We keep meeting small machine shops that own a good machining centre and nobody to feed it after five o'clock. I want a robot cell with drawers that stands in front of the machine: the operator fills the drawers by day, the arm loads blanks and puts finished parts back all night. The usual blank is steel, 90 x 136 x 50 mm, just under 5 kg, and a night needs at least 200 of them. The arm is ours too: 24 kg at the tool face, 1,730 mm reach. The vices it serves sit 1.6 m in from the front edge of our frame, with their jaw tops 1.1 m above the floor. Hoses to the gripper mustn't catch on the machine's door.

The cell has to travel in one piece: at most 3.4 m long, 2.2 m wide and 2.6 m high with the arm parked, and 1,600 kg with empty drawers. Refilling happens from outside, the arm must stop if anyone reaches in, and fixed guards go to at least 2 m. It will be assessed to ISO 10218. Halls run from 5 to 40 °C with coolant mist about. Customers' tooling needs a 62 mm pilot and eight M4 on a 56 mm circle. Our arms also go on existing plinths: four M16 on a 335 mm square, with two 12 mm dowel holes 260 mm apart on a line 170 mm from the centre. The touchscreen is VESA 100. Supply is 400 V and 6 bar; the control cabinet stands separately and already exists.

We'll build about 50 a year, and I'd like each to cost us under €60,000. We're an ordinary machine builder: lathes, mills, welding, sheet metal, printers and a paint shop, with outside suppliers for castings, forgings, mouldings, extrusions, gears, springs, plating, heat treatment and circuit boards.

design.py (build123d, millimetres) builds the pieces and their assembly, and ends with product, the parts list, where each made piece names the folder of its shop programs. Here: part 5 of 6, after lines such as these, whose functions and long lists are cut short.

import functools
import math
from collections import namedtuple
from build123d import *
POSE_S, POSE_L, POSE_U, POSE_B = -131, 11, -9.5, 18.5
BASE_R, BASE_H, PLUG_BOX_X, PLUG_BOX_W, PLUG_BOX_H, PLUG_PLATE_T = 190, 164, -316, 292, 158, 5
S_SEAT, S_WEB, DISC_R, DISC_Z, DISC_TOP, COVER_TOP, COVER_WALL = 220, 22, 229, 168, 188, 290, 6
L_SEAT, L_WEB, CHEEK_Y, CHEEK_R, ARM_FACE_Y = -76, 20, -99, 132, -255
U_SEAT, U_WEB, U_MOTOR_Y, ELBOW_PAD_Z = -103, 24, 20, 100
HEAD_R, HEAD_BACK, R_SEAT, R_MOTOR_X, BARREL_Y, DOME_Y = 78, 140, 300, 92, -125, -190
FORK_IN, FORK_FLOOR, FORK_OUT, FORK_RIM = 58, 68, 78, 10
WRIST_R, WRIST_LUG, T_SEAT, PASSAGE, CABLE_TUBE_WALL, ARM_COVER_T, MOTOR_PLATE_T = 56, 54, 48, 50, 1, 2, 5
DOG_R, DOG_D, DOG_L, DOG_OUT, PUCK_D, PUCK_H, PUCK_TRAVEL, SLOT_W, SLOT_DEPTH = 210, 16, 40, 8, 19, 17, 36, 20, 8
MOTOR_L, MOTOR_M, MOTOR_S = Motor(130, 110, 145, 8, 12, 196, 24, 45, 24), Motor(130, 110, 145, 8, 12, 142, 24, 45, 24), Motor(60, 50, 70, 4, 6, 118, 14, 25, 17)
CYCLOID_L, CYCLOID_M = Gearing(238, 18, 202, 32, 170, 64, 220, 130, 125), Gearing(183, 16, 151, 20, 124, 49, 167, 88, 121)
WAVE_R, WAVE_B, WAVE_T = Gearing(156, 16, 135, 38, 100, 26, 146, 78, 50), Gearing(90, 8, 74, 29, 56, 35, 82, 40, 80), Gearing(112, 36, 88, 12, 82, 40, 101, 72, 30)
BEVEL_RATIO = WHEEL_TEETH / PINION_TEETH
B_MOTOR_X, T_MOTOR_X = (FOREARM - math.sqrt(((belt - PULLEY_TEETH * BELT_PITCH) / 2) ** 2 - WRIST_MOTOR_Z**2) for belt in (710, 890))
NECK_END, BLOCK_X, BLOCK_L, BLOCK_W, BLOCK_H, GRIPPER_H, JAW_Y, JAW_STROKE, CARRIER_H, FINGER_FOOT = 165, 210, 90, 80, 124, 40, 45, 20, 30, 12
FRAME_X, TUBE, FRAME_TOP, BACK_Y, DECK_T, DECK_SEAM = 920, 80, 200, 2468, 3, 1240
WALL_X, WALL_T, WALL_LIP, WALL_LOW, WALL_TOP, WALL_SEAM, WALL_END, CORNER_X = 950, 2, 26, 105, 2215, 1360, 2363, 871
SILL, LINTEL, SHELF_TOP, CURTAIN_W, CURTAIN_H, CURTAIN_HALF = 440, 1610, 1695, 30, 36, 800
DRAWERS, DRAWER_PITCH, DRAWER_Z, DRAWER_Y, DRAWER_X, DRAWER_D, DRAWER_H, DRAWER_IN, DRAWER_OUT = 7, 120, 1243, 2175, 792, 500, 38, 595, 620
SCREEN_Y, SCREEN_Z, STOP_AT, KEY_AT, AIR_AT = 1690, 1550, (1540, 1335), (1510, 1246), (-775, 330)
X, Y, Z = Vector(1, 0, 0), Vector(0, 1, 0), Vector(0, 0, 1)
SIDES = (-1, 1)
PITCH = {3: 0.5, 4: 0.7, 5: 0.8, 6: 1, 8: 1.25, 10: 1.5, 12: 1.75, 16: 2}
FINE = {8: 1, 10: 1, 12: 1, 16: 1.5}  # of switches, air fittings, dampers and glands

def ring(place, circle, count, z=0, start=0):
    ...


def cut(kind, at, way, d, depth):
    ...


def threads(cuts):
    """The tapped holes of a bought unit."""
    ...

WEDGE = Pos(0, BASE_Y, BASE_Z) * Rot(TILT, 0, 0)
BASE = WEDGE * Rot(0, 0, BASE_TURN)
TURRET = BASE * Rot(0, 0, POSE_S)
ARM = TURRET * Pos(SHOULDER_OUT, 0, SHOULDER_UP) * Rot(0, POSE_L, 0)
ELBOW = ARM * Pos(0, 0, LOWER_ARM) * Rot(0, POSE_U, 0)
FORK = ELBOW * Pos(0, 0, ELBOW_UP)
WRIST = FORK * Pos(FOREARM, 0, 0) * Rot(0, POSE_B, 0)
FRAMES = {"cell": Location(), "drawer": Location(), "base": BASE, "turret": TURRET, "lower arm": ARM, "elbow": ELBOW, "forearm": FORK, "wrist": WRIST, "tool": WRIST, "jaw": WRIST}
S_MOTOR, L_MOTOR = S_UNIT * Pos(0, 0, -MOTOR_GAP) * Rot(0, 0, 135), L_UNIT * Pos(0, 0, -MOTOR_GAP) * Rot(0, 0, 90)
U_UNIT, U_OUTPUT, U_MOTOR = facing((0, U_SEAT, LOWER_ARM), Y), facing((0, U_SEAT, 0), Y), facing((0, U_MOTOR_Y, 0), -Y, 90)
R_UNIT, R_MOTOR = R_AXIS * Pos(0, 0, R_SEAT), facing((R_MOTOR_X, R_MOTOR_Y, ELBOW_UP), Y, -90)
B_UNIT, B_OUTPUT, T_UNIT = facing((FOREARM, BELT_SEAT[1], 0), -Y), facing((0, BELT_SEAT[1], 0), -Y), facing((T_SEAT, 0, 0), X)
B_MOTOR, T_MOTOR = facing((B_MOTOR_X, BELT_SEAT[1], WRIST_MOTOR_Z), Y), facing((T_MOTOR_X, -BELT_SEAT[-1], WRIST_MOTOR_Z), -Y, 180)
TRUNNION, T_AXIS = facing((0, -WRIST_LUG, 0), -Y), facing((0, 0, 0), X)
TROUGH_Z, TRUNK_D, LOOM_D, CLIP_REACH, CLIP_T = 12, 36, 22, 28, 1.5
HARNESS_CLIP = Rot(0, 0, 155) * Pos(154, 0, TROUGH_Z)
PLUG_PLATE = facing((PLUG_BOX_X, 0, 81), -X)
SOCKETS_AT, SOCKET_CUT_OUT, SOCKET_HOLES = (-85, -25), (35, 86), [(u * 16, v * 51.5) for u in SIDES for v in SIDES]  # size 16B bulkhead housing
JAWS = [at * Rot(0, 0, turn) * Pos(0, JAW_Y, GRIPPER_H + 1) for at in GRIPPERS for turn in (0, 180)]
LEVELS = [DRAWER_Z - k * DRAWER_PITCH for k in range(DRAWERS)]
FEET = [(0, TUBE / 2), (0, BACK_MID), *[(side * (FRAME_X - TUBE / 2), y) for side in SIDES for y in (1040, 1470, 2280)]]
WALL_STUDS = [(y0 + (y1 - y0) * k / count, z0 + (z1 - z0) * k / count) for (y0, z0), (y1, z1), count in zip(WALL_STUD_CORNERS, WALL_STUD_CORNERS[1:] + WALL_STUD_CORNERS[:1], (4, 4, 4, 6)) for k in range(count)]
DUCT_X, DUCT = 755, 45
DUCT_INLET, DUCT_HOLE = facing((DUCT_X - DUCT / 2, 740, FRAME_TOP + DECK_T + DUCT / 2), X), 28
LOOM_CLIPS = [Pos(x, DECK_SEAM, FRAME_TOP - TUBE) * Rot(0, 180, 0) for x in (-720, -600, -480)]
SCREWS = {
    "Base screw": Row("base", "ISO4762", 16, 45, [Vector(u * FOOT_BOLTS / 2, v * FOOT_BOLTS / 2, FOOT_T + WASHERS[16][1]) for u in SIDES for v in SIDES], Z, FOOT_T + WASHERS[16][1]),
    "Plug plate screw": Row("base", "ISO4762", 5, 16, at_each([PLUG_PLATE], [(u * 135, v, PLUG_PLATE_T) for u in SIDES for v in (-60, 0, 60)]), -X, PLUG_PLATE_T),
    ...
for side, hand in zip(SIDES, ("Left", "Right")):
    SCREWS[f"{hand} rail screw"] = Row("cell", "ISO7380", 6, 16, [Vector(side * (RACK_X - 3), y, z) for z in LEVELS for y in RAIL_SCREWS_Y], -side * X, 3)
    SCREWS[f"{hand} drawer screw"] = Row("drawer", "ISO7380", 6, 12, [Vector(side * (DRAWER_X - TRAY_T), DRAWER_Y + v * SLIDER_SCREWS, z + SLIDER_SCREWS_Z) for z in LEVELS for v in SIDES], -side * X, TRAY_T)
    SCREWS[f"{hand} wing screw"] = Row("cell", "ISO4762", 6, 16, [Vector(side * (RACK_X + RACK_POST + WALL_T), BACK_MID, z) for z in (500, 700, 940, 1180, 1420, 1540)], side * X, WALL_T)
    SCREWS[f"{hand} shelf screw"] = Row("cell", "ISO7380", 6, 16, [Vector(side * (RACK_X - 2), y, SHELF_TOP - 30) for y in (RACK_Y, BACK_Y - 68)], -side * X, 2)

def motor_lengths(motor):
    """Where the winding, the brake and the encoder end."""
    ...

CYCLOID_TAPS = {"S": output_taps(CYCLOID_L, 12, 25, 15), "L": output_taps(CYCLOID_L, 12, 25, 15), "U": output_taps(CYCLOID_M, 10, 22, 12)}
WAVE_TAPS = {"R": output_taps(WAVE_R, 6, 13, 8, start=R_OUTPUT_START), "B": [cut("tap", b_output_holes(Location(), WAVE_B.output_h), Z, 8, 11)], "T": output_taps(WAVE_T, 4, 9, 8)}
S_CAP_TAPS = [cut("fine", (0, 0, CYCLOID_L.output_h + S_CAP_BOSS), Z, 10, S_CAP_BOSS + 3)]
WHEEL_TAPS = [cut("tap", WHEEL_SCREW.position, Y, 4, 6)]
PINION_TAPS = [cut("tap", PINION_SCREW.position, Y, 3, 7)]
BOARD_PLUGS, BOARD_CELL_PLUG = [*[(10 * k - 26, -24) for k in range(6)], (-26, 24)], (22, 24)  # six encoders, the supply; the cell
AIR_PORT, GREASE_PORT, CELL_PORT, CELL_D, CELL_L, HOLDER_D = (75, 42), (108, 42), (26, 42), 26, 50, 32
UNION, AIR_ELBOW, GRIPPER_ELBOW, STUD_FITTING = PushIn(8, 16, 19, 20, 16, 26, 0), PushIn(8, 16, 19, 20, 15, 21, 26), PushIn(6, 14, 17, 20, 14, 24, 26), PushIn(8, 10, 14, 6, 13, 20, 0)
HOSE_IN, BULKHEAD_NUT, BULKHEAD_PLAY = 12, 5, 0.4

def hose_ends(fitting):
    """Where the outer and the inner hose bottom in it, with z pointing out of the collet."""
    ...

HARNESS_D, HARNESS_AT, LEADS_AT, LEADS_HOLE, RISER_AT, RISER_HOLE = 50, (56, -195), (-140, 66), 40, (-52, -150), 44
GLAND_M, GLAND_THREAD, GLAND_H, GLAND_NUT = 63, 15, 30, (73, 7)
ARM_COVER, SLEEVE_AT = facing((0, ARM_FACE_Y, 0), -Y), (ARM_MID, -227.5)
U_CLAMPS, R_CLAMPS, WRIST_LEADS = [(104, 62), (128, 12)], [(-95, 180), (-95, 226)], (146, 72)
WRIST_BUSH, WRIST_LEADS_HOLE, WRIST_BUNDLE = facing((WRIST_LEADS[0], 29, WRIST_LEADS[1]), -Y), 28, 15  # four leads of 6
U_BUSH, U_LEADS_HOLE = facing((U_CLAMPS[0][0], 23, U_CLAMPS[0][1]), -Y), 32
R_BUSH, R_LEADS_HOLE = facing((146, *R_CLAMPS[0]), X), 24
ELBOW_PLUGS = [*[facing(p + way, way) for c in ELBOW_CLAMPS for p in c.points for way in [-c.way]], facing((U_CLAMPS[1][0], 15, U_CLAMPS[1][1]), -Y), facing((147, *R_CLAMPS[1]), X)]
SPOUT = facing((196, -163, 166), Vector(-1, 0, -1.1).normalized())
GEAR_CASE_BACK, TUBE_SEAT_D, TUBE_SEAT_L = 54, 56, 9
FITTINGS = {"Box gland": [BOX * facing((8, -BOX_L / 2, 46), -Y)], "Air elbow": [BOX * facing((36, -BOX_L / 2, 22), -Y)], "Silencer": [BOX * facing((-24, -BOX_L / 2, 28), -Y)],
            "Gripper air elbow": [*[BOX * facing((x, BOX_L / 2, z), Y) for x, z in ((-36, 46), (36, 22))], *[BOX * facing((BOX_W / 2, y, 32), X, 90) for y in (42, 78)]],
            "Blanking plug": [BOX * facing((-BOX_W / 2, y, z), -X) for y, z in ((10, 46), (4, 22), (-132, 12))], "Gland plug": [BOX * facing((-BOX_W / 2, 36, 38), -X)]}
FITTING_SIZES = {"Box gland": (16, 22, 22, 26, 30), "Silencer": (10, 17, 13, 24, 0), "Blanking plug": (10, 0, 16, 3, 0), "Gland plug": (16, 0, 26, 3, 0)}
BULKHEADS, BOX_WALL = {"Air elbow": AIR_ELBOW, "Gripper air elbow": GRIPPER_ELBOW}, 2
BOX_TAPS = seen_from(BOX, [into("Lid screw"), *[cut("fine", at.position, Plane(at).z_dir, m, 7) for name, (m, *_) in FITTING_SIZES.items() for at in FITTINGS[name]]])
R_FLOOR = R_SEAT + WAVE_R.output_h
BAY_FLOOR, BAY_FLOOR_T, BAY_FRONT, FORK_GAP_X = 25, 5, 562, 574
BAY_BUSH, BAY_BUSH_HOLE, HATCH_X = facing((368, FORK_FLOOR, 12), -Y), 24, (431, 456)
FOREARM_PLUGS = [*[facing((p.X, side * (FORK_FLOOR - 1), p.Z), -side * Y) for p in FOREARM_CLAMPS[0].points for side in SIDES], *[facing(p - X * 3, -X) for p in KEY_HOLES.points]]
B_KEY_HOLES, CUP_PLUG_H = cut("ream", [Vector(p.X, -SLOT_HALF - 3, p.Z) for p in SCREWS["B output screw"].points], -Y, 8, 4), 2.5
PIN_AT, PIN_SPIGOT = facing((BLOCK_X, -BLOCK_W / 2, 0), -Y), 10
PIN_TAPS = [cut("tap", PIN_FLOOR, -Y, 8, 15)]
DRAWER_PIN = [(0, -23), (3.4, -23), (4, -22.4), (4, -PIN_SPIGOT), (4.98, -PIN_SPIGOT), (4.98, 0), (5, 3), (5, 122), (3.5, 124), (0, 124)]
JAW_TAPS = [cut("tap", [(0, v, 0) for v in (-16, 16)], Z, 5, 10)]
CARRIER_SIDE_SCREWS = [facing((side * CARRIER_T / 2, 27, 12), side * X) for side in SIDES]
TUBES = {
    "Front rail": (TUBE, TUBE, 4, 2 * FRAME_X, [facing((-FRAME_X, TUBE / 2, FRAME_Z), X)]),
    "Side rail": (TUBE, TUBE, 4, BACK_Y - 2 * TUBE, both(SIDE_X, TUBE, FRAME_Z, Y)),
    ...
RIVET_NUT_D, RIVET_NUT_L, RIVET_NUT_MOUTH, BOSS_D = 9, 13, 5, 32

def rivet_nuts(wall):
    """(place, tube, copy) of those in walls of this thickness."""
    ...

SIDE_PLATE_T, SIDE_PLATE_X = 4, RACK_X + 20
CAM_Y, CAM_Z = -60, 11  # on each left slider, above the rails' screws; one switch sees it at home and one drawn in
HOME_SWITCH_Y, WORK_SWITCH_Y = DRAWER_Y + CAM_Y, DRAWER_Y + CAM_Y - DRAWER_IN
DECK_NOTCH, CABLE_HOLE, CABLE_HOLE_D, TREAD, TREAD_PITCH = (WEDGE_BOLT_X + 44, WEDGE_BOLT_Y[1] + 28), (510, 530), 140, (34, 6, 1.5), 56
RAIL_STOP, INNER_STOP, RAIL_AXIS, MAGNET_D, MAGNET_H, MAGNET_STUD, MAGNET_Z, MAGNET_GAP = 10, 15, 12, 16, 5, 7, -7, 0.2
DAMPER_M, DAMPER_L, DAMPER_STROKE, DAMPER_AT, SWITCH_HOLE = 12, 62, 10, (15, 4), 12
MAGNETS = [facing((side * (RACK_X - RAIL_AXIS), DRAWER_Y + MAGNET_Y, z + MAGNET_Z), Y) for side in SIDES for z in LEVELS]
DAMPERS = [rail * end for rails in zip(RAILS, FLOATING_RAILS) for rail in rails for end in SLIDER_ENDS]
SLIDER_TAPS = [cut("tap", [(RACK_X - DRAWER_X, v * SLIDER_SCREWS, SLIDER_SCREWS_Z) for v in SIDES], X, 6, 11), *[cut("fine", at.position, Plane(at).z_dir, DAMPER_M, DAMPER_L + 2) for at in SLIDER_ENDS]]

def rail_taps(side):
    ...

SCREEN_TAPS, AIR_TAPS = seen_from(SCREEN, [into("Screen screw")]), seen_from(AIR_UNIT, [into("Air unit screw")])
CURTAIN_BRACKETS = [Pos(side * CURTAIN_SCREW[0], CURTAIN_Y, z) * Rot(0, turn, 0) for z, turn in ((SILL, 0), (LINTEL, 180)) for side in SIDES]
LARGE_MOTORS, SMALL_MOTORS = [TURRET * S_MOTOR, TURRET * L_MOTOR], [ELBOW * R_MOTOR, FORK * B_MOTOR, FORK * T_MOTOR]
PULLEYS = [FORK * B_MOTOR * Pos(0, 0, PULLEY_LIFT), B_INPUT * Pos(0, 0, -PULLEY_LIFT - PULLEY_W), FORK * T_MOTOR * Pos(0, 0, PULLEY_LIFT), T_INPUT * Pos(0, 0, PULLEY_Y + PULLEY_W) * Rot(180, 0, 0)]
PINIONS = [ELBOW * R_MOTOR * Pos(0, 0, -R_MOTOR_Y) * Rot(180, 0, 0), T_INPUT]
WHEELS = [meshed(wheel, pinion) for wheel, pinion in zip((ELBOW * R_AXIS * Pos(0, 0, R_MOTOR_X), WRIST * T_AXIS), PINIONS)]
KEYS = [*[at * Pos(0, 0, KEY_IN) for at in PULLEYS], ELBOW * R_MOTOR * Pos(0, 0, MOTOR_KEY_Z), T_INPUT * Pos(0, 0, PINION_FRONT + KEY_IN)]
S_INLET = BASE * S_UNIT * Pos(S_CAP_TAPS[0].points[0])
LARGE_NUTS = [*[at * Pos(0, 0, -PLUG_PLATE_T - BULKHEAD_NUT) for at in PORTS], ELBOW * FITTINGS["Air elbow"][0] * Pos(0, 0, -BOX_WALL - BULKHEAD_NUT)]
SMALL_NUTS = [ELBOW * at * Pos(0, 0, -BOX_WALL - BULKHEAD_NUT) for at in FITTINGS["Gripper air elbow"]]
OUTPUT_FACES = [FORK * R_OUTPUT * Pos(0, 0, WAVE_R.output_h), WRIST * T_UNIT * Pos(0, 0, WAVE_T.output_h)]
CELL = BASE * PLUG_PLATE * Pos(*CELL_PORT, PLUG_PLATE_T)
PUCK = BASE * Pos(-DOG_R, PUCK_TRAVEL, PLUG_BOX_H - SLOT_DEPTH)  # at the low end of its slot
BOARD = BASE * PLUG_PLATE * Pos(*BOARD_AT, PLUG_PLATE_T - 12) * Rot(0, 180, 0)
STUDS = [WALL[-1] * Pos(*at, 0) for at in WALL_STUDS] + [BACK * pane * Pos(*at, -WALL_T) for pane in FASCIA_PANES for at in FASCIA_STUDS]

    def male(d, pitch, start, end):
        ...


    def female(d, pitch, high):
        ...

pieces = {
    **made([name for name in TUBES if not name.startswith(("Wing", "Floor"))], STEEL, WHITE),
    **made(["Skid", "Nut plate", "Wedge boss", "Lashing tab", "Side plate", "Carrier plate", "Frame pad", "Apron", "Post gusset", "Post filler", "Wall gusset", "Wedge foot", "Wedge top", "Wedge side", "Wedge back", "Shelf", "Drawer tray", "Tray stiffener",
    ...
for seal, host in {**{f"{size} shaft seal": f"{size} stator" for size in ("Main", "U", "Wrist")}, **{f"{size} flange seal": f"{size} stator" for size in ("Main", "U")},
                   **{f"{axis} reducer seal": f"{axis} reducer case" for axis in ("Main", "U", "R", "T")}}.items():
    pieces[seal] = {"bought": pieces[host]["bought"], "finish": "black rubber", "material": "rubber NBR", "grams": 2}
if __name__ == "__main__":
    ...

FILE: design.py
    tapped = {
        **{f"{axis} reducer output": threads(taps + S_CAP_TAPS * (axis == "S")) for axis, taps in CYCLOID_TAPS.items()}, **{f"{axis} flexspline": threads(taps) for axis, taps in WAVE_TAPS.items()},
        "Bevel pinion": threads(PINION_TAPS), "Bevel wheel": threads(WHEEL_TAPS), "Valve box": threads(BOX_TAPS), "Base jaw": threads(JAW_TAPS), "Touchscreen": threads(SCREEN_TAPS), "Air unit": threads(AIR_TAPS),
        "Slider": threads(SLIDER_TAPS), "Floating slider": threads(SLIDER_TAPS), "Rail": threads(rail_taps(-1)), "Floating rail": threads(rail_taps(1)), "Drawer magnet": male(4, PITCH[4], 0, -MAGNET_STUD),
        "Cell holder": male(HOLDER_D, 1.5, 0, -14) + male(HOLDER_D, 1.5, 3, 11), "Holder nut": female(HOLDER_D, 1.5, 6), "Cell cap": [{**male(HOLDER_D, 1.5, 4, 11)[0], "male": False}],
        **{name: male(m, FINE[m], 0, -6) for name, (m, *_) in FITTING_SIZES.items()}, "Drawer damper": male(DAMPER_M, FINE[DAMPER_M], 0, -DAMPER_L),
        **{name: male(fitting.m, 1, 0, -fitting.barrel) for name, fitting in {**BULKHEADS, "Air inlet": UNION, "Grease inlet": UNION, "S grease fitting": STUD_FITTING}.items()},
        "Union nut": female(UNION.m, 1, BULKHEAD_NUT), "Elbow nut": female(GRIPPER_ELBOW.m, 1, BULKHEAD_NUT), "Sleeve gland": male(GLAND_M, 1.5, 0, -GLAND_THREAD), "Gland nut": female(GLAND_M, 1.5, GLAND_NUT[1]),
        "Levelling foot": male(16, 2, 26, 90), **{f"{where} switch": male(8, FINE[8], 0, -25) for where in ("Home", "Work")},
        "Drawer pin": male(8, PITCH[8], -PIN_SPIGOT - 3, DRAWER_PIN[0][1]), "Gripper block": threads(PIN_TAPS),
        "Stop button": male(22, 1.5, 0, -12), "Key switch": male(22, 1.5, 0, -12), "Switch nut": female(22, 1.5, 6),
    }
    for name, holes in tapped.items():
        pieces[name]["threads"] = holes
    RIVETED = {"Post rivet nut": 3, "Frame rivet nut": 4}  # by the tubes' wall
    for name in RIVETED:
        pieces[name] |= {"set": True, "threads": threads([cut("tap", (0, 0, -RIVET_NUT_MOUTH), Z, 6, RIVET_NUT_L - RIVET_NUT_MOUTH)])}
    rivets = [(f"{name}-{n + 1}", at, f"{tube}-{k + 1}") for name, wall in RIVETED.items() for n, (at, tube, k) in enumerate(rivet_nuts(wall))]

    def each(name, count=None):
        count = count or (len(SCREWS[name].points) if name in SCREWS else len(TUBES[name][4]))
        return [f"{name}-{k + 1}" for k in range(count)]

    def one(*names, k=1):
        return [f"{name}-{k}" for name in names]

    def screws_on(body):
        return [copy for name, row in SCREWS.items() if row.body == body for copy in each(name)]

    def motor(size, k=1):
        return [*one(f"{size} stator", f"{size} brake", f"{size} encoder", f"{size} shaft seal", k=k), *one(f"{size} flange seal", k=k) * (size != "Wrist"), *pair(f"{size} bearing", k - 1)]

    def pair(name, k):
        return [f"{name}-{2 * k + 1}", f"{name}-{2 * k + 2}"]

    fittings = [copy for name, places in FITTINGS.items() for copy in each(name, len(places))]
    l_washers, u_washers = (each(f"{axis} output washer", len(SCREWS[f"{axis} output screw"].points)) for axis in "LU")
    hole_plugs = each("Hole plug", len(ELBOW_PLUGS) + len(FOREARM_PLUGS))
    elbow_plugs, forearm_plugs = hole_plugs[:len(ELBOW_PLUGS)], hole_plugs[len(ELBOW_PLUGS):]
    cup_plugs, elbow_nuts = each("Cup plug", len(B_KEY_HOLES.points)), each("Elbow nut", len(SMALL_NUTS))
    dampers = [(n + 1, n // 4 + 1, ("Rail", "Floating rail")[n // 2 % 2], at) for n, at in enumerate(DAMPERS)]  # its number, drawer, rail and place
    bodies = {
        "cell": one("Front rail", "Base", "S reducer output"),
        "turret": [*one("Turret", "Turret cover", "Sleeve gland", "Gland nut", "Stop dog", "Grommet", "Harness bush"), *each("Main reducer case", 2), *each("Main reducer seal", 2), *motor("Main"), *motor("Main", 2), *screws_on("turret")],
        "lower arm": [*one("Lower arm", "Arm cover", "L reducer output", "U reducer case", "U reducer seal", "Sleeve clamp"), *l_washers, *screws_on("lower arm")],
        "elbow": [*one("Elbow housing", "Elbow dome", "Sleeve band", "Gear case", "U reducer output", "R reducer case", "R reducer seal", "R bearing outer", "R cable tube", "Tube bush", "Wrist lead bush", "Box bracket", "Valve box", "Box lid", "Valve block", "Terminal strip"),
                  *motor("U"), *motor("Wrist"), *fittings, "Union nut-3", *elbow_nuts, *one("Lead bush", "U lead bush"), *elbow_plugs, *u_washers, *screws_on("elbow")],
        "forearm": [*one("Forearm", "Left cheek cover", "Right cheek cover", "R flexspline", "B reducer case", "B bearing outer", "B belt", "T belt", "Tube seal", "Tube bearing", "Bay bush", "Plug block"), *each("Motor plate", 2),
                    *motor("Wrist", 2), *motor("Wrist", 3), *forearm_plugs, *screws_on("forearm")],
        "wrist": [*one("Wrist body", "Trunnion", "B flexspline", "B bearing inner", "T reducer case", "T reducer seal", "T cable tube"), *each("Cross bearing outer", 2), *cup_plugs, *screws_on("wrist")],
        "tool": [*one("T flexspline", "Tool flange", "Flange dowel", "Gripper neck", "Gripper block", "Drawer pin"), *one("Tube seal", "Tube bearing", k=2), *each("Gripper body", 2), *each("Gripper dowel", 6), *screws_on("tool")],
        "stop puck": one("Stop puck"),
        "S rotor": one("Main rotor", "Main input gear"), "L rotor": one("Main rotor", "Main input gear", k=2), "U rotor": one("U rotor", "U input gear"),
        "R rotor": [*one("Wrist rotor", "Bevel pinion", "Pinion set screw", "Pinion shim"), "Parallel key-5"], "R shaft": [*one("R shaft", "Bevel wheel", "Wheel set screw", "Flat key", "R wave generator", "R bearing inner"), "Flat key-3"],
        "B rotor": ["Wrist rotor-2", *one("Pulley", "Pulley set screw", "Parallel key")], "B shaft": ["B wave generator-1", *one("Pulley", "Pulley set screw", "Parallel key", k=2)],
        "T rotor": one("Wrist rotor", "Pulley", "Pulley set screw", "Parallel key", k=3),
        "T cross shaft": ["Cross shaft-1", *one("Bevel pinion", "Pinion set screw", "Pinion shim", k=2), "Parallel key-6", *each("Cross bearing inner", 2), *one("Pulley", "Pulley set screw", "Parallel key", k=4)],
        "T shaft": ["T wave generator-1", *one("Bevel wheel", "Wheel set screw", "Flat key", k=2)],
        **{f"jaw {k + 1}": [*one("Base jaw", "Finger carrier", "Finger", k=k + 1), *pair("Jaw dowel", k), *pair("Carrier side screw", k),
                            *[copy for what in ("carrier", "finger") for copy in pair(f"{('Upper', 'Lower')[k // 2]} {what} screw", k % 2)]] for k in range(4)},
        **{f"drawer {k + 1}": [*one("Drawer tray", "Grid plate", "Slider", "Floating slider", k=k + 1), *[copy for name in ("Tray stiffener", "Grid screw", "Grid nut", "Left drawer screw", "Right drawer screw") for copy in pair(name, k)],
                               *[f"Drawer damper-{n}" for n, drawer, *_ in dampers if drawer == k + 1]] for k in range(DRAWERS)},
        **{f"damper {n}": [f"Damper plunger-{n}"] for n, *_ in dampers},
    }

    def along(place, way=Z):
        return (place * Pos(way)).position - place.position

    def hinge(name, on, moves, place, way=Z, span=None, pose=0):
        return {"name": name, "type": "hinge", "on": on, "moves": moves, "at": place.position, "axis": along(place, way), **({"range": [end - pose for end in span]} if span else {})}

    joints = [
        hinge("S", "cell", "turret", TURRET * Pos(0, 0, S_SEAT), Z, (-180, 180), POSE_S),
        hinge("L", "turret", "lower arm", ARM * Pos(0, L_SEAT, 0), Y, (-105, 155), POSE_L),
        hinge("U", "lower arm", "elbow", ELBOW * Pos(0, U_SEAT, 0), -Y, (-86, 160), -POSE_U),
        hinge("R", "elbow", "forearm", FORK * Pos(R_SEAT, 0, 0), X, (-200, 200)),
        hinge("B", "forearm", "wrist", WRIST, Y, (-150, 150), POSE_B),
        hinge("T", "wrist", "tool", WRIST * Pos(T_SEAT, 0, 0), X, (-455, 455)),
        *[hinge(name, on, name, place) for name, on, place in (
            ("S rotor", "turret", LARGE_MOTORS[0]), ("L rotor", "turret", LARGE_MOTORS[1]), ("U rotor", "elbow", ELBOW * U_MOTOR), ("R rotor", "elbow", SMALL_MOTORS[0]), ("R shaft", "elbow", ELBOW * R_UNIT),
            ("B rotor", "forearm", SMALL_MOTORS[1]), ("B shaft", "forearm", FORK * B_UNIT), ("T rotor", "forearm", SMALL_MOTORS[2]), ("T cross shaft", "wrist", WRIST * TRUNNION), ("T shaft", "wrist", WRIST * T_UNIT))],
        *[{"name": f"jaw {k + 1}", "type": "slide", "on": "tool", "moves": f"jaw {k + 1}", "at": (WRIST * at).position, "axis": along(WRIST * at, Y), "range": [0, JAW_STROKE]} for k, at in enumerate(JAWS)],
        *[{"name": f"drawer {k + 1}", "type": "slide", "on": "cell", "moves": f"drawer {k + 1}", "at": [0, DRAWER_Y, z], "axis": Y, "range": [-DRAWER_IN, DRAWER_OUT],
           "holds_by": one("Slider", "Rail", k=k + 1)} for k, z in enumerate(LEVELS)],
        {"name": "stop puck", "type": "slide", "on": "cell", "moves": "stop puck", "at": PUCK.position, "axis": along(BASE, -Y), "range": [0, 2 * PUCK_TRAVEL], "holds_by": "load"},  # the dog pushes it along; it falls back
        *[{"name": f"damper {n}", "type": "slide", "on": f"drawer {drawer}", "moves": f"damper {n}", "at": at.position, "axis": along(at), "range": [-DAMPER_STROKE, 0]} for n, drawer, _, at in dampers],
    ]
    followers = [{"joint": f"damper {n}", "between": [f"Damper plunger-{n}", f"{rail}-{drawer}"], "toward": 1} for n, drawer, rail, _ in dampers]
    stops = [{"joint": f"drawer {k + 1}", "at": end, "between": one("Slider", "Rail", k=k + 1)} for k in range(DRAWERS) for end in (-DRAWER_IN, DRAWER_OUT)]
    stops += [{"joint": f"damper {n}", "at": end, "between": one("Damper plunger", "Drawer damper", k=n)} for n, *_ in dampers for end in (-DAMPER_STROKE, 0)]
    stops += [{"joint": "stop puck", "at": end, "between": one("Stop puck", "Base")} for end in (0, 2 * PUCK_TRAVEL)]
    stops += [{"joint": f"jaw {k + 1}", "at": end, "between": [f"Base jaw-{k + 1}", f"Gripper body-{k // 2 + 1}"]} for k in range(4) for end in (0, JAW_STROKE)]

    def geared(follows, drive, ratio, *between):
        return {"follows": follows, "drive": drive, "ratio": ratio, "between": list(between), "unit": True}

    couples = [
        geared("S rotor", "S", CYCLOID_L.ratio, "Main input gear-1", "Main reducer case-1"), geared("L rotor", "L", -CYCLOID_L.ratio, "Main input gear-2", "L reducer output-1"),
        geared("U rotor", "U", CYCLOID_M.ratio, "U input gear-1", "U reducer output-1"),
        geared("R shaft", "R", -WAVE_R.ratio, "R wave generator-1", "R flexspline-1"), {"follows": "R rotor", "drive": "R shaft", "ratio": BEVEL_RATIO, "between": one("Bevel pinion", "Bevel wheel")},
        geared("B shaft", "B", -WAVE_B.ratio, "B wave generator-1", "B flexspline-1"), {"follows": "B rotor", "drive": "B shaft", "between": ["Pulley-1", "Pulley-2"], "belt": "B belt-1"},
        geared("T shaft", "T", -WAVE_T.ratio, "T wave generator-1", "T flexspline-1"), {"follows": "T cross shaft", "drive": "T shaft", "ratio": -BEVEL_RATIO, "between": one("Bevel pinion", "Bevel wheel", k=2)},
        {"follows": "T rotor", "drive": "T cross shaft", "between": ["Pulley-3", "Pulley-4"], "belt": "T belt-1"},
        *[geared(f"jaw {k + 1}", f"jaw {k}", 1, f"Base jaw-{k + 1}", f"Base jaw-{k}") for k in (1, 3)],
    ]
    # Rated torque: the motor's (15.9, 6.4, 1.27 N m) x ratio x 0.8 (0.65 through bevel or belt and strain wave), or the reducer's if that is less.
    # It is the RMS over a cycle. At full speed S, L and U turn 4100, 3960 and 4240 rpm, with 165 V of back-EMF at most.
    drives = [{"joint": joint, "by": one(f"{size} stator", f"{size} rotor", k=k), "rated": rated, "peak": peak, "speed": speed, "brake": True, **({"with": "B"} if joint == "T" else {})}
              for joint, size, k, rated, peak, speed in (("S", "Main", 1, 1590, 4000, 197), ("L", "Main", 2, 1590, 4000, 190), ("U", "U", 1, 600, 1500, 210),
                                                         ("R", "Wrist", 1, 70, 200, 410), ("B", "Wrist", 2, 66, 178, 410), ("T", "Wrist", 3, 42, 95, 620))]
    drives += [{"joint": f"jaw {k}", "by": [f"Gripper body-{k // 2 + 1}", f"Base jaw-{k}"], "rated": 1080, "peak": 1080, "speed": 100} for k in (1, 3)]  # both jaws together

    def joined(how, first, others):
        return [[first, other, how] for other in others]

    # The frame, the wedge, the wings and the trays are MAG welded.
    left, right = "Side rail-1", "Side rail-2"
    joins = [
        *joined("weld", "Front rail-1", [left, right, *each("Wedge bearer"), "Skid leg-1", "Skid leg-2", "Foot leg-1", "Post gusset-1", "Wall post-3", "Wall gusset-1", "Wedge boss-1", "Wedge boss-3", *each("Frame pad", 2)]),
        *joined("weld", "Back rail-1", [left, right, "Foot leg-2", "Left back post-1", "Right back post-1", "Lashing tab-1", "Lashing tab-2"]),
        *joined("weld", "Wedge member-1", [*each("Wedge bearer"), "Wedge boss-2", "Wedge boss-4"]), ["Wall post-3", "Wall gusset-1", "weld"],
        *joined("weld", "Column post-1", [left, "Post gusset-1"]),
        *[join for k, (rail, back) in enumerate(((left, "Left back post-1"), (right, "Right back post-1"))) for join in (
            *joined("weld", rail, [*one("Wedge member", "Seam member", "Rack member"), *one("Wall post", "Seam post", "Carrier post", "Rack post", k=k + 1), *one("Skid leg", "Lashing tab", k=k + 3), *each("Foot leg")[2 + 3 * k:5 + 3 * k]]),
            *joined("weld", f"Skid-{k + 1}", each("Skid leg")[k::2]),
            *joined("weld", rail, [*each("Deck bearer"), *pair("Side bearer", k)]), *joined("weld", f"Wedge bearer-{k + 1}", pair("Side bearer", k)), [*one("Carrier post", "Carrier plate", k=k + 1), "weld"],
            *joined("weld", back, [*each("Curtain beam"), "Rack beam-1", *one("Side plate", "Post filler", k=k + 1)]), *joined("weld", f"Rack post-{k + 1}", ["Rack beam-2", "Apron-1", f"Side plate-{k + 1}"]),
            *joined("weld", ("Left wing-1", "Right wing-1")[k], [f"Wing upright-{k + 1}", *each("Wing rib")[3 * k:3 * k + 3]]),
            *joined("weld", f"Wedge side-{k + 1}", one("Wedge foot", "Wedge top", "Wedge back")))],
        *[[*one("Foot leg", "Nut plate", k=k + 1), "weld"] for k in range(len(FEET))], ["Wedge back-1", "Wedge foot-1", "weld"],
        *joined("press", "Wedge top-1", one("Base dowel", "Diamond pin")), *joined("press", "Window wall-1", each("Pane stud", len(WALL_STUDS))), *joined("press", "Upper fascia-1", each("Pane stud", len(STUDS))[len(WALL_STUDS):]),
        *joined("press", "Plug plate-1", each("Board standoff", 4)), *joined("press", "Tool flange-1", ["Flange dowel-1"]),
        ["R shaft-1", "R bearing inner-1", "press"], *joined("press", "Wrist body-1", cup_plugs), ["Elbow dome-1", "Sleeve band-1", "clamp"], ["Grease inlet-1", "Grease inlet plug-1", "press"],
        *joined("press", "Cross shaft-1", each("Cross bearing inner", 2)), *joined("press", "Trunnion-1", each("Cross bearing outer", 2)),
        ["Elbow housing-1", "R bearing outer-1", "press"], ["Trunnion-1", "B bearing inner-1", "press"], ["Gear case-1", "R cable tube-1", "press"], ["Wrist body-1", "T cable tube-1", "press"],
        ["R cable tube-1", "Tube bush-1", "press"], ["Turret-1", "Harness bush-1", "press"], ["Floor duct-1", "Duct bush-1", "press"], ["Turret-1", "Stop dog-1", "press"],
        *joined("press", "Elbow housing-1", [*one("Lead bush", "U lead bush", "Wrist lead bush"), *elbow_plugs]), *joined("press", "Forearm-1", ["Bay bush-1", *forearm_plugs]),
        *joined("press", "R flexspline-1", one("Tube seal", "Tube bearing")), *joined("press", "T flexspline-1", one("Tube seal", "Tube bearing", k=2)),
        *joined("press", "Gripper block-1", each("Gripper dowel", 6)), *[join for k in range(len(JAWS)) for join in joined("press", f"Finger carrier-{k + 1}", pair("Jaw dowel", k))],
        *[join for k in range(DRAWERS) for join in joined("weld", f"Drawer tray-{k + 1}", pair("Tray stiffener", k))],
        *[join for k in range(DRAWERS) for join in joined("press", f"Drawer tray-{k + 1}", pair("Grid nut", k))], *[[nut, tube, "stake"] for nut, _, tube in rivets],
    ]

    def put(what, way=None, travel=100, place=Location()):
        return {"put": what if isinstance(what, list) else [what], **({"from": along(place, way), "travel": travel} if way else {})}

    def fasten(*names, more=2):
        return [put(each(name), SCREWS[name].way, SCREWS[name].length + more, FRAMES[SCREWS[name].body]) for name in names]

    def group(name, *steps):
        return {"group": name, "steps": list(steps)}

    def servo(size, k=1):
        return [*motor(size, k), f"{size} rotor-{k}"]

    def riveting(on_wings):
        """One step for each way that the rivet nuts go in."""
        nuts = [(nut, Plane(at).z_dir) for nut, at, tube in rivets if tube.startswith("Wing") == on_wings]
        return [put(row, way, RIVET_NUT_L + 2) for way in (X, -X, Y, -Y, Z, -Z) if (row := [nut for nut, out in nuts if out.dot(way) > 0.9])]

    def singly(names, places, frame, travel=12):
        """Plugs and bushes, each along its own hole."""
        return [put(name, -Z, travel, frame * at) for name, at in zip(names, places)]

    def sealing(k):
        return [put(f"{name}-{k}", Z, 16, OUTPUT_FACES[k - 1]) for name in ("Tube bearing", "Tube seal")]

    def keying(k):
        return put(f"Parallel key-{k}", X, 8, KEYS[k - 1])

    def wheel(k):
        return [put(f"Flat key-{k}", X, 6, WHEELS[k - 1]), put(f"Bevel wheel-{k}", -Z, 20, WHEELS[k - 1]), put(f"Wheel set screw-{k}", Y, 8, WHEELS[k - 1])]

    def pulley(k, side):
        return [put(f"Pulley-{k}", side * Y, 20, FORK), put(f"Pulley set screw-{k}", X, 14, PULLEYS[k - 1])]

    # Every screw on the arm and the gripper, each set screw and each damper goes in with medium thread locker.
    frame = [
        put("Wedge member-1"), put(each("Wedge bearer"), Z), put("Front rail-1", Z), put([left, right], Z), put([*one("Seam member", "Rack member", "Back rail"), *each("Deck bearer"), *each("Side bearer")], Z),
        put([*each("Skid leg"), *each("Foot leg"), *each("Lashing tab", 4), *each("Wedge boss", 4)], -Z), put([*each("Nut plate", len(FEET)), *each("Skid", 2), *each("Frame pad", 2)], -Z),
        put([copy for name in TUBES if name.endswith("post") for copy in each(name)], Z), put([*each("Curtain beam"), *each("Rack beam")], Y), put("Apron-1", -Y),
        put(one("Post gusset", "Wall gusset"), Z), put(each("Post filler", 2), Y), put(one("Side plate", "Carrier plate"), X), put(one("Side plate", "Carrier plate", k=2), -X),
        *riveting(False), put(["Earth lug-1", *each("Loom clip", len(LOOM_CLIPS))], -Z, 10), *fasten("Earth screw", "Loom screw"),
        *[step for k in range(1, len(FEET) + 1) for step in (group(f"foot {k}", put(f"Levelling foot-{k}"), put(f"Foot nut-{k}", Z, 70)), put(f"@foot {k}", -Z, 60))],
    ]
    wrist = group("wrist unit",
                  put("Wrist body-1"), put("T cable tube-1", X, 90, WRIST),
                  group("T gearing", put(one("T reducer case", "T reducer seal", "T flexspline", "T wave generator")), *wheel(2)),
                  put("@T gearing", X, 80, WRIST), *fasten("T case screw", "T grease plug", "T vent plug"), *sealing(2),
                  group("pinned flange", put("Tool flange-1"), put("Flange dowel-1", X, 10, WRIST)), put("@pinned flange", X, 20, WRIST), *fasten("Flange screw"))
    # The wrist's ball bearing is pressed on the trunnion up to its shoulder, and slides into the fork with it.
    # The pulley's bearing goes on the cross shaft by its inner ring, then into the trunnion by its outer ring.
    # The pinion's bearing is pressed by a sleeve on both rings, with the shaft's collar and the trunnion on a stepped anvil.
    trunnion = group("T input", put("Trunnion-1"), put(one("B bearing outer", "B bearing inner"), Y, 30, WRIST),
                     group("shaft with bearing", put("Cross shaft-1"), put(one("Cross bearing outer", "Cross bearing inner", k=2), Y, 50, WRIST)), put("@shaft with bearing", -Y, 50, WRIST),
                     put(one("Cross bearing outer", "Cross bearing inner"), Y, 25, WRIST), put("Pinion shim-2", Y, 20, WRIST), keying(6), keying(4), put("Bevel pinion-2", Y, 20, WRIST), put("Pinion set screw-2", Y, 8, PINIONS[1]))
    in_bay = [screw for screw, at in zip(each("R output screw"), SCREWS["R output screw"].points) if at.Z > BAY_FLOOR]
    forearm = [
        put("Forearm-1", X, 20, FORK), put([screw for screw in each("R output screw") if screw not in in_bay], X, FORK_GAP_X + 40 - R_FLOOR, FORK),
        {"put": in_bay, "path": [along(FORK, X) * (B_MOTOR_X - R_FLOOR), along(FORK) * 28, along(FORK, Y) * 120]},  # through the B motor's window
        *singly([*forearm_plugs, "Bay bush-1"], [*FOREARM_PLUGS, BAY_BUSH], FORK, 16), put("Plug block-1", Y, 20, FORK), *fasten("Plug block screw"),
        wrist, put("@wrist unit", X, 150, WRIST), put(one("B reducer case", "B flexspline", "B wave generator"), Y, 40, FORK), *fasten("B case screw"), keying(2),
        {"put": each("B output screw"), "path": [along(WRIST, -Y) * 24, along(WRIST) * 90]}, put(cup_plugs, -Y, 60, WRIST),
        trunnion, put("@T input", -Y, 60, FORK), *fasten("Trunnion screw"),
        # Each motor goes in with its short leads plugged. T is first: its leads are drawn out through the empty B window, and all four are plugged in at the block.
        *[step for k, axis, side, hand in ((1, "T", -1, "Right"), (0, "B", 1, "Left")) for step in (
            group(f"{axis} motor", put(servo("Wrist", k + 2)), keying(2 * k + 1), put(f"Motor plate-{k + 1}", side * Y, 30, FORK), *fasten(f"{axis} motor screw")), put(f"@{axis} motor", side * Y, 150, FORK), *fasten(f"{axis} plate screw"),
            *pulley(2 * k + 1, side), put(f"{axis} belt-1", side * Y, 20, FORK), *pulley(2 * k + 2, side), put(f"{hand} cheek cover-1", side * Y, 40, FORK), *fasten(f"{hand} cheek screw"))],
    ]
    elbow = [
        put(one("U reducer case", "U reducer seal", "U reducer output", "U input gear"), Y, 40, ARM), *fasten("U case screw", "U grease plug"), put("Elbow housing-1", Y, 80, ARM), put(u_washers, Y, 40, ARM), *fasten("U output screw"),
        *singly([*elbow_plugs, *one("Lead bush", "U lead bush", "Wrist lead bush")], [*ELBOW_PLUGS, R_BUSH, U_BUSH, WRIST_BUSH], ELBOW, 16),
        put(servo("U"), Y, 60, ARM), *fasten("U motor screw", "U outlet plug"), put(one("R bearing outer", "R bearing inner"), -X, 20, ELBOW),
        group("keyed R shaft", put("R shaft-1"), put("Flat key-3", X, 6, WHEELS[0])), put("@keyed R shaft", X, 200, ELBOW),
        put(one("R reducer case", "R reducer seal", "R flexspline", "R wave generator"), X, 50, ELBOW), *fasten("R case screw"),
        *wheel(1), put("Gear case-1", -X, 40, ELBOW), *fasten("Gear case screw", "R grease plug", "R vent plug"), put("R cable tube-1", -X, 290, ELBOW), *sealing(1), put("Tube bush-1", -X, 14, ELBOW),
        group("R motor", put(servo("Wrist")), put("Pinion shim-1", Y, 20, ELBOW), keying(5), put("Bevel pinion-1", Y, 20, ELBOW), put("Pinion set screw-1", Y, 8, PINIONS[0])), put("@R motor", -Y, 40, ELBOW), *fasten("R motor screw"),
        put("Elbow dome-1", -Y, 20, ELBOW), *fasten("Dome screw"), put("Sleeve band-1", Z, 20, ELBOW * SPOUT),
    ]
    arm = group("arm",
                put("Turret-1"), put(one("Harness bush", "Stop dog"), -Z, 36, TURRET), put(one("Main reducer case", "Main reducer seal", "S reducer output", "Main input gear"), -Z, 100, TURRET), *fasten("S case screw"), put("S grease fitting-1", Z, 10, S_INLET),
                group("base unit", put("Base-1"), put(one("Harness clip", "Stop puck"), Z, 160, BASE), *fasten("Clip screw")), put("@base unit", -Z, 60, TURRET), *fasten("S output screw"),
                {"put": servo("Main"), "path": [along(TURRET) * 48, along(TURRET, Y) * 250]}, *fasten("S motor screw", "S grease plug"),
                group("cover", put("Turret cover-1"), put("Sleeve gland-1", Z, 20, TURRET), put("Gland nut-1", -Z, 100, TURRET)), put("@cover", Z, 105, TURRET), *fasten("Turret cover screw", "Cover ear screw"), put("Grommet-1", Z, 12, TURRET),
                put(["Main reducer case-2", "Main reducer seal-2", "L reducer output-1", "Main input gear-2"], -Y, 80, TURRET), *fasten("L case screw"), put(servo("Main", 2), Y, 60, TURRET), *fasten("L motor screw", "L grease plug"),
                put("Lower arm-1", -Y, 60, TURRET), put(l_washers, -Y, 30, TURRET), *fasten("L output screw", "L outlet plug"), *elbow, *forearm, put("Sleeve clamp-1", -Y, 75, ARM), put("Arm cover-1", -Y, 20, ARM), *fasten("Arm cover screw"),
                group("plugs", put("Plug plate-1"), put(each("Board standoff", 4), -X, 14, BASE), put("Battery board-1", X, 10, BASE), put(each("Board screw", 4), X, 8, BASE),
                      put([*each("Socket", 2), *one("Air inlet", "Grease inlet")], -X, 25, BASE), *fasten("Socket screw"), put(each("Union nut", 2), X, 20, BASE), put("Grease inlet plug-1", -X, 15, BASE),
                      put("Cell holder-1", Z, 60, CELL), put("Holder nut-1", -Z, 55, CELL), put("Lithium cell-1", Z, 65, CELL), put("Cell cap-1", Z, 15, CELL)),
                put("@plugs", -X, 60, BASE), *fasten("Plug plate screw"))
    tooling = [
        put("Box bracket-1", Z, 20, ELBOW), put("Valve box-1", Z, 90, ELBOW), *fasten("Bracket screw"), *[put(f"{name}-{k + 1}", Z, 22, ELBOW * at) for name, places in FITTINGS.items() for k, at in enumerate(places)],
        *[{"put": [nut], "path": [along(at, -Z) * UNION.barrel, along(ELBOW) * 90]} for nut, at in zip(["Union nut-3", *elbow_nuts], [LARGE_NUTS[2], *SMALL_NUTS])],
        put(one("Valve block", "Terminal strip"), Z, 80, ELBOW), *fasten("Valve screw", "Terminal screw"), put("Box lid-1", Z, 20, ELBOW), *fasten("Lid screw"),
        put("Gripper neck-1", X, 20, WRIST), *fasten("Neck screw", more=60),
        group("block", put("Gripper block-1"), *[put(pair("Gripper dowel", k), way, 10, WRIST) for k, way in enumerate((-X, Z, -Z))]), put("@block", X, 20, WRIST), *fasten("Block screw", more=70), put("Drawer pin-1", -Y, 25, WRIST),
        *[step for k, name in enumerate(("Upper", "Lower")) for way in [(Z, -Z)[k]] for step in (
            put([f"Gripper body-{k + 1}", *pair("Base jaw", k)], way, 20, WRIST), *fasten(f"{name} gripper screw", more=20), put(pair("Finger carrier", k), way, 20, WRIST),
            put([*pair("Jaw dowel", 2 * k), *pair("Jaw dowel", 2 * k + 1)], way, 45, WRIST), *fasten(f"{name} carrier screw"),
            put(pair("Finger", k), way, 20, WRIST), *fasten(f"{name} finger screw"))],
        *[put(f"Carrier side screw-{k + 1}", Z, 10, WRIST * at) for k, at in enumerate(jaw * side for jaw in JAWS for side in CARRIER_SIDE_SCREWS)],
    ]
    wall_studs, fascia_studs = slice(len(WALL_STUDS)), slice(len(WALL_STUDS), None)
    studs, washers, nuts = (each(f"Pane {what}", len(STUDS)) for what in ("stud", "washer", "nut"))
    order = [
        *frame, {"put": ["Back deck-1"], "path": [Z * 10, -Y * 100, Z * 2300]}, put("Front deck-1", Z, 2300), put("Deck grommet-1", Z, 10),
        *[step for k, (side, hand) in enumerate(zip(SIDES, ("Left", "Right"))) for step in (
            group(f"{hand} wing frame", put(f"{hand} wing-1"), put([f"Wing upright-{k + 1}", *each("Wing rib")[3 * k:3 * k + 3]], -side * X, 60)), put(f"@{hand} wing frame", side * X, 60), *fasten(f"{hand} wing screw"))],
        *riveting(True),
        put([*each("Rail", DRAWERS), *each("Slider", DRAWERS)], X, 30), put([*each("Floating rail", DRAWERS), *each("Floating slider", DRAWERS)], -X, 30),

        *fasten("Left rail screw", "Right rail screw", more=100), *[{"put": each("Drawer magnet", len(MAGNETS))[DRAWERS * k:DRAWERS * (k + 1)], "path": [Y * 14, -Z * MAGNET_Z, -side * X * 100]} for k, side in enumerate(SIDES)],
        *[{"put": one("Drawer damper", "Damper plunger", k=n), "path": [along(at) * (DAMPER_L + 4), X * math.copysign(100, -at.position.X)]} for n, _, _, at in dampers],
        put([*each("Curtain bar", 2), *each("Bar plug", 2), *each("Curtain bracket", len(CURTAIN_BRACKETS))], Y, 50), *fasten("Lower curtain screw", "Upper curtain screw"),
        put([*each("Home switch", DRAWERS), *each("Work switch", DRAWERS)], -X, 30), *fasten("Deck screw"), put("Floor duct-1", Z, 20), *fasten("Duct screw", more=50), put("Duct bush-1", -X, 10),
        group("wedge", put("Wedge foot-1"), put(each("Wedge side", 2), Z, 20), put("Wedge back-1", Y, 20), put("Wedge top-1", Z, 20, WEDGE), put(one("Base dowel", "Diamond pin"), Z, 20, WEDGE)),
        put("@wedge", Z, 20), put(each("Wedge washer", 4), Z, 10), *fasten("Wedge screw"), arm, put("@arm", Z, 30, WEDGE),
        *[{"put": [f"Base {what}-{k + 1}"], "path": [along(BASE) * 50, along(BASE, Vector(at.X, at.Y, 0))]} for k, at in enumerate(SCREWS["Base screw"].points) for what in ("washer", "screw")], *tooling,
        *[step for k in range(DRAWERS) for step in (group(f"tray {k + 1}", put(f"Drawer tray-{k + 1}"), put([*pair("Tray stiffener", k), *pair("Grid nut", k)], -Z, 40)), put(f"@tray {k + 1}", Z, 45))],
        *fasten("Left drawer screw", "Right drawer screw"), put(each("Grid plate", DRAWERS), Z, 20), *fasten("Grid screw"),
        put("Shelf-1", -Y, 600), *[{"put": each(f"{hand} shelf screw"), "path": [-side * X * 100, -Z * 60, -Y * 900]} for side, hand in zip(SIDES, ("Left", "Right"))],
        group("window", put("Window wall-1"), put(studs[wall_studs], -X, 20), put("Wall pane-1", X, 20), put(washers[wall_studs], X, 10), put(nuts[wall_studs], X, 10)), put("@window", -X, 40), *fasten("Window wall screw"),
        group("console", put("Left corner wall-1"), put(one("Touchscreen", "Stop button", "Key switch"), -X, 50), *fasten("Screen screw"), put(each("Switch nut", 2), X, 40)), put("@console", -X, 120), *fasten("Left wall screw"),
        put(one("Plain wall", "Right corner wall"), X, 120), *fasten("Plain wall screw", "Right wall screw"),
        group("fascia", put("Upper fascia-1"), put(studs[fascia_studs], Y, 20), put(each("Fascia pane", 2), -Y, 20), put(washers[fascia_studs], -Y, 10), put(nuts[fascia_studs], -Y, 10)), put("@fascia", Y, 40), *fasten("Upper fascia screw"),
        group("air panel", put("Lower fascia-1"), put("Air unit-1", Y, 20), *fasten("Air unit screw")), put("@air panel", Y, 40), *fasten("Lower fascia screw"),
        put(one("Curtain column", "Column plug"), -Y, 20), *fasten("Column screw"),
    ]

    def route(*legs):
        """Legs are (body, point, ...), each point in its body's coordinates, with the way that the cable runs there if that is given."""
        points = [(body.replace("base", "cell"), (FRAMES[body] * Pos(*p[:3])).position, along(FRAMES[body], p[3].normalized()) if len(p) > 3 else None) for body, *run in legs for p in run]
        chords = [b[1] - a[1] for a, b in zip(points, points[1:])]
        return [[body, at, way or (before + after).normalized()] for (body, at, way), before, after in zip(points, [Vector(), *chords], [*chords, Vector()])]

    def cable(d, finish, *legs):
        return {"d": d, "finish": finish, "through": route(*legs)}

    def beside(middle, u, v):
        """A lead's route at (u, v) in an untwisted bundle."""
        across, points = along(BASE), []
        for body, at, way in middle:
            across = (across - way * across.dot(way)).normalized()
            points.append([body, at + across * u + way.cross(across) * v, way])
        return points

    def end(place, at, way):
        return (*(place * Pos(*at)).position, along(place, way))

    def plugged(place, fitting):
        """A hose's way out of a push-in fitting."""
        return [end(place * hose_ends(fitting)[0], (0, 0, z), Z) for z in (0, HOSE_IN)]

    def big_plugs(place, motor):
        """Where the power and the encoder lead go into a 130 motor."""
        winding, brake, back = motor_lengths(motor)
        return end(place, (42, motor.flange / 2 + 26, winding + 24), -X), end(place, (0, 73, (brake + back) / 2), -Y)

    def small_plugs(place):
        """The same on a 60 motor."""
        winding, brake, _ = motor_lengths(MOTOR_S)
        return end(place, (-36, 9, winding + 11), -Y), end(place, (-34, 0, brake - 1), -Z)

    def circling(radius, z, *angles):
        return [(radius * math.cos(math.radians(a)), radius * math.sin(math.radians(a)), z) for a in angles]

    # Supply: the controller's cabinet (400 V 3~, 2 kVA, main switch, 16 A breaker) stands apart and feeds three fused rails through the two base sockets and the cell's loom.
    # Its earth reaches the arm and each motor by the power socket, and the frame by a lug of its own. The long cables end where they would run on to it
    #   200 V 3~ from six servo amplifiers, cut by the safety contactors: S, L 25 A (63 A peak, 4 mm2); U 10 A (24 A, 1.5 mm2); R, B, T 2.8 A (8.5 A, 0.75 mm2)
    #   24 V 6 A: six brakes (0.9 A on S, L, U; 0.3 A on R, B, T; a relay each, pairs in the motors' power leads), two valves, light curtains, 14 drawer switches, touchscreen
    #   5 V 1.5 A: six absolute encoders (a serial input each, on socket 2). The battery board backs them up from a 3.6 V 8.5 Ah cell: 0.4 mA, 2.4 years switched off.
    #   The controller reads the cell's voltage and warns at 3.2 V; the cell is changed with the controller on.
    # Socket 1 > harness > S and L power leads; > sleeve > U and R power leads; > B and T power leads > plug block > motors. Socket 2 goes the same way to the six encoders and the valves.
    # The stop button, key switch and light curtains reach the safety relay by the cell's loom; it opens the contactors, and the brakes fall in.
    # The controller's safety board watches the six axes' limits and the walls, and opens the same contactors.
    # The tall light curtain's other column stands on the machine tool.
    # Air, 6 bar: service unit > base inlet > harness and sleeve > valve block > two hoses for each gripper, through the hollow wrist. The valves exhaust into the box, which breathes by the silencer.
    RUBBER, AIR = "black rubber", "#1c1d20 plastic"
    (s_power, s_signal), (l_power, l_signal), (u_power, u_signal) = big_plugs(S_MOTOR, MOTOR_L), big_plugs(L_MOTOR, MOTOR_L), big_plugs(U_MOTOR, MOTOR_M)
    hoods = [end(PLUG_PLATE, (u, 0, PLUG_PLATE_T + 106), Z) for u in SOCKETS_AT]
    r_power, r_signal = small_plugs(R_MOTOR)
    # The harness is fourteen loose, greased leads, tied into a bundle of 36 at the clip and the bush: (diameter, place in the bundle, base socket).
    harness = {"S power": (12, -8, 8, 0), "S signal": (7, 14, 2, 1), "L power": (12, 7, 9, 0), "L signal": (7, -14, 0, 1), "U power": (9, -6, -11.5, 0), "U signal": (7, -6, -3, 1), "R power": (7, 2, -14, 0), "R signal": (7, 0, 2, 1),
               "B power": (6, -12.5, -7, 0), "B signal": (6, 7, -0.5, 1), "T power": (6, -1, 14.5, 0), "T signal": (6, 13.5, -5, 1), "valves": (7, 9, -10.5, 1), "air": (8, 2, -6, None)}
    # It lies in the base in a rolling fold, which moves half as far as S and so keeps its length over the whole turn.
    trunk = route(("base", (-176, 10, 36, Vector(1, 1.1, -0.15)), end(HARNESS_CLIP, (0, 0, TRUNK_D / 2 + CLIP_T + 0.1), -Y), *circling(156, 32, 125, 95, 65, 40, 19),
                   *circling(155, 49, 4), *circling(150, 88, -3), *circling(144, 128, 4), *circling(140, 145, 21), *circling(140, 135, 43), *circling(143, 115, 66)),
                  ("turret", *circling(150, 104, 222), *circling(157, 120, 243), (*RISER_AT, DISC_Z - 3, Z), (*RISER_AT, DISC_Z + 24, Z),
                   (-37, -156, 226, Vector(0.92, -0.38, 1)), (2, -172.5, 242, Vector(0.92, -0.38, 0)), (41, -189, 258, Vector(0.92, -0.38, 1)), (*HARNESS_AT, COVER_TOP + 2, Z)))
    leads_out = {"S power": (-8, -5, [(-220, 46, 378), (-170, -30, 400), s_power]), "S signal": (-6, 8, [(-142, 88, 380), (-96, 96, 440), s_signal]),
                 "L power": (7, 6, [(-122, 104, 360), (-70, 130, 520), (10, 90, 600), l_power]), "L signal": (6, -8, [(-136, 70, 330), (-110, 150, 420), (0, 160, 500), l_signal])}

    def harness_lead(name):
        """From its socket to its motor, or into the sleeve."""
        d, u, v, socket = harness[name]
        k, points = list(harness).index(name), beside(trunk, u, v)
        pin = [lead for lead in harness if harness[lead][3] == socket].index(name)
        start = (*AIR_PORT, PLUG_PLATE_T - UNION.barrel + HOSE_IN) if socket is None else (SOCKETS_AT[socket], 36 - 12 * pin, PLUG_PLATE_T - 14)
        if name in leads_out:
            (x, y, rest), z = leads_out[name], 266 - 12 * k
            points[-4:] = route(("turret", (RISER_AT[0] - 48, RISER_AT[1] + 16, z - 4, Vector(-1, 0.7, 0.3)), (-142, -94, z - 12), (-170, -30, z - 26),
                                 (LEADS_AT[0] + x - 11, LEADS_AT[1] + y - 26, 244), (LEADS_AT[0] + x, LEADS_AT[1] + y, 290, Z), *rest))
        return {"d": d, "finish": AIR if socket is None else RUBBER, "through": [*route(("base", end(PLUG_PLATE, start, -Z), *[(-296, 75, 39, X), (-250, 42, 62), (-212, -4, 46, Vector(1, -0.3, -0.4))] * (socket is None))), *points]}

    u_leads = [(9, -10, 8, 4, [(70, 70, 84), (-56, 81, 86), u_power]), (7, 10, -8, -4, [(114, 90, 34), (100, 160, 6), (30, 194, 0), (-80, 208, 0), (-104, 176, 0), u_signal])]
    in_box = [(8, AIR, [(36, -142, 22, Y), (36, -60, 22), (6, -24, 12), (-10, 2, 8)]), (7, RUBBER, [(8, -143, 46), (4, -114, 54), (-14, -96, 53), (-28, -90, 42)]),
              (4, RUBBER, [(-28, -56, 42), (-28, -20, 54), (-28, 28, 40)]), (4, RUBBER, [(-16, -56, 42), (-16, 10, 58), (-16, 60, 59), (-16, 78, 50)]),
              (6, AIR, [(-36, 42, 50), (-40, 70, 60), (-36, 126, 46, Y), (-36, 142, 46, Y)]), (6, AIR, [(6, 92, 30), (36, 128, 22, Y), (36, 142, 22, Y)]), *[(6, AIR, [(14, y, 32), (67, y, 32)]) for y in (42, 78)]]
    wrist_bundle = route(("elbow", end(SPOUT, (0, -10, 36), -Z), (219, -148, 180), (243, -103, 183), (217, -40, 142), (168, -28, 92), end(WRIST_BUSH, (0, 0, 13), -Z), end(WRIST_BUSH, (0, 0, -3), -Z),
                          (125, 87, 114), (96, 94, 196), (35, 95, 229), (6, 40, 223), (GEAR_CASE_BACK, 0, 212, X), (R_SEAT, 0, 212, X)),
                         ("forearm", (R_FLOOR + 18, 0, 12, X), end(BAY_BUSH, (0, 0, FORK_FLOOR - 24), -Z), end(BAY_BUSH, (0, 0, 0), -Z)))
    (b_power, b_signal), (t_power, t_signal) = small_plugs(B_MOTOR), small_plugs(T_MOTOR)
    # From the lowest plug of the block up: (place in the bundle, its way to the block, the short lead's way from the hatch to the motor).
    wrist_leads = [((-3, -3), [(375, 86, 33, Vector(0.4, 0, 1))], [(445, 66, 40, -Y), (460, 33, 37, Vector(0.6, -0.8, 0)), b_power]),
                   ((3, -3), [(371, 93, 35, Z)], [(444, 68, 52, Vector(0.1, -1, -0.3)), (451, 44, 44), (451, 10, 37, -Y), t_power]),
                   ((-3, 3), [(365, 86, 34, Z), (365, 86, 46, Z)], [(444, 68, 76, Vector(0.2, -1, 0.2)), (455, 44, 81), (461, 14, 78, -Y), b_signal]),
                   ((3, 3), [(364, 93, 36, Z), (363, 91, 58, Z)], [(444, 66, 88, -Y), (448, 34, 100, -Y), (449, 12, 82, -Z), t_signal])]
    hoses = [(1, 1, [(20, 230, 152), (68, 196, 170), (70, 130, 200), (30, 76, 210)]), (-1, 1, [(62, 222, 130), (84, 170, 160), (66, 112, 192), (26, 66, 197)]),
             (1, -1, [(54, 92, 186), (26, 60, 206)]), (-1, -1, [(54, 120, 186), (26, 70, 191)])]
    cell_leads = [
        *[(d, y, [(start - WALL_X, y, z, X), (-880, y, z - 50), (-876, y, 440)]) for d, start, y, z in ((10, 0, SCREEN_Y, SCREEN_Z), (7, 40, *STOP_AT), (7, 40, *KEY_AT))],
        *[(4, y, [(-SIDE_PLATE_X - 22, switch_y, z + CAM_Z, -X), (-884, y, z - 30), (-884, y, 350)]) for switch_y, first in ((HOME_SWITCH_Y, -48), (WORK_SWITCH_Y, 40)) for k, z in enumerate(LEVELS) for y in [switch_y + first + 6 * k]],
        *[(6, y, [(12 - CURTAIN_HALF, BACK_Y - CURTAIN_W, z, -Y), (-806, BACK_Y - 90, z - 4), (-826, y, z - 50, -Z), (-826, y, 330, -Z)]) for y, z in zip((2330, 2310), (SILL + 13, LINTEL - 13))],
    ]
    middles = [at * Pos(0, 0, LOOM_D / 2 + CLIP_T + 0.1) * Rot(90, 0, 0) for at in LOOM_CLIPS]
    in_clips = [*ring(middles[2], 11, 3), *ring(middles[1], 17, DRAWERS), *ring(middles[0], 17, DRAWERS), *ring(middles[1], 6, 2)]
    cables = [
        cable(24, RUBBER, ("base", hoods[0]), ("cell", (370, 750, 540), (500, 790, 400), (580, 770, 272), end(DUCT_INLET, (0, 0, -40), Z), end(DUCT_INLET, (0, 0, DUCT - 3), Z))),
        cable(6, "#b5c21e plastic", ("cell", (*(SCREWS["Earth screw"].points[0] + X * 20 - Z * 2), X), (480, 620, 90), (CABLE_HOLE[0] + 30, CABLE_HOLE[1], 44))),
        cable(24, RUBBER, ("base", hoods[1]), ("cell", (380, 672, 520), (470, 650, 390), (CABLE_HOLE[0] + 10, CABLE_HOLE[1] + 10, 200, Vector(0.2, -0.5, -1)), (CABLE_HOLE[0] + 40, CABLE_HOLE[1] - 50, 50))),
        *[cable(3, "red plastic", ("cell", end(BOARD, (x + 1.25, y, 8), Z), end(BOARD, (x + 18, y + 4 * k - 12, 26 + 2 * k), X)), ("base", end(PLUG_PLATE, (0, 8 * k - 24, -36 - k), -X), end(PLUG_PLATE, (-25, 8 * k - 24, PLUG_PLATE_T - 14), Z))) for k, (x, y) in enumerate(BOARD_PLUGS)],
        cable(3, "red plastic", ("cell", end(BOARD, (BOARD_CELL_PLUG[0] + 1.25, BOARD_CELL_PLUG[1], 8), Z), end(BOARD, (BOARD_CELL_PLUG[0] + 4, BOARD_CELL_PLUG[1] + 4, 56), Z), end(CELL, (0, 0, -CELL_L - 8), Z))),
        *[harness_lead(name) for name in harness],
        # The sleeve is held in the gland, the clamp and the band. Its two free bows (490, 445) are longer than the farthest reach of L (473) and of U (433). The ten leads inside it aren't drawn
        cable(HARNESS_D, "#7d7c76 rubber", ("turret", (*HARNESS_AT, COVER_TOP, Z), (*HARNESS_AT, COVER_TOP + GLAND_H, Z)), ("lower arm", (-20, -208, -53, Vector(0.8, -0.07, 1)), (20, -213, 69, Vector(-0.05, -0.05, 1)), (*SLEEVE_AT, 262, Z), (*SLEEVE_AT, 508, Z),
              (-48, -222, 620, Vector(0, 0.1, 1)), (-23, -204, 725, Vector(0.57, 0.2, 1))),
              ("elbow", end(SPOUT, (0, 0, 104), -Z), end(SPOUT, (0, 0, 40), -Z))),
        *[cable(d, RUBBER, ("elbow", end(SPOUT, (u, v, 36), -Z), (214 + u, -138, 176), (208 + u, -70, 154), (194 + u, -34, 130), (158 + u, -30, 96), (x + 14, -22, z + 10 + up), (x, 10, z + up, Y), (x, 26, z + up, Y), *rest))
          for x, z in U_CLAMPS[:1] for d, u, v, up, rest in u_leads],
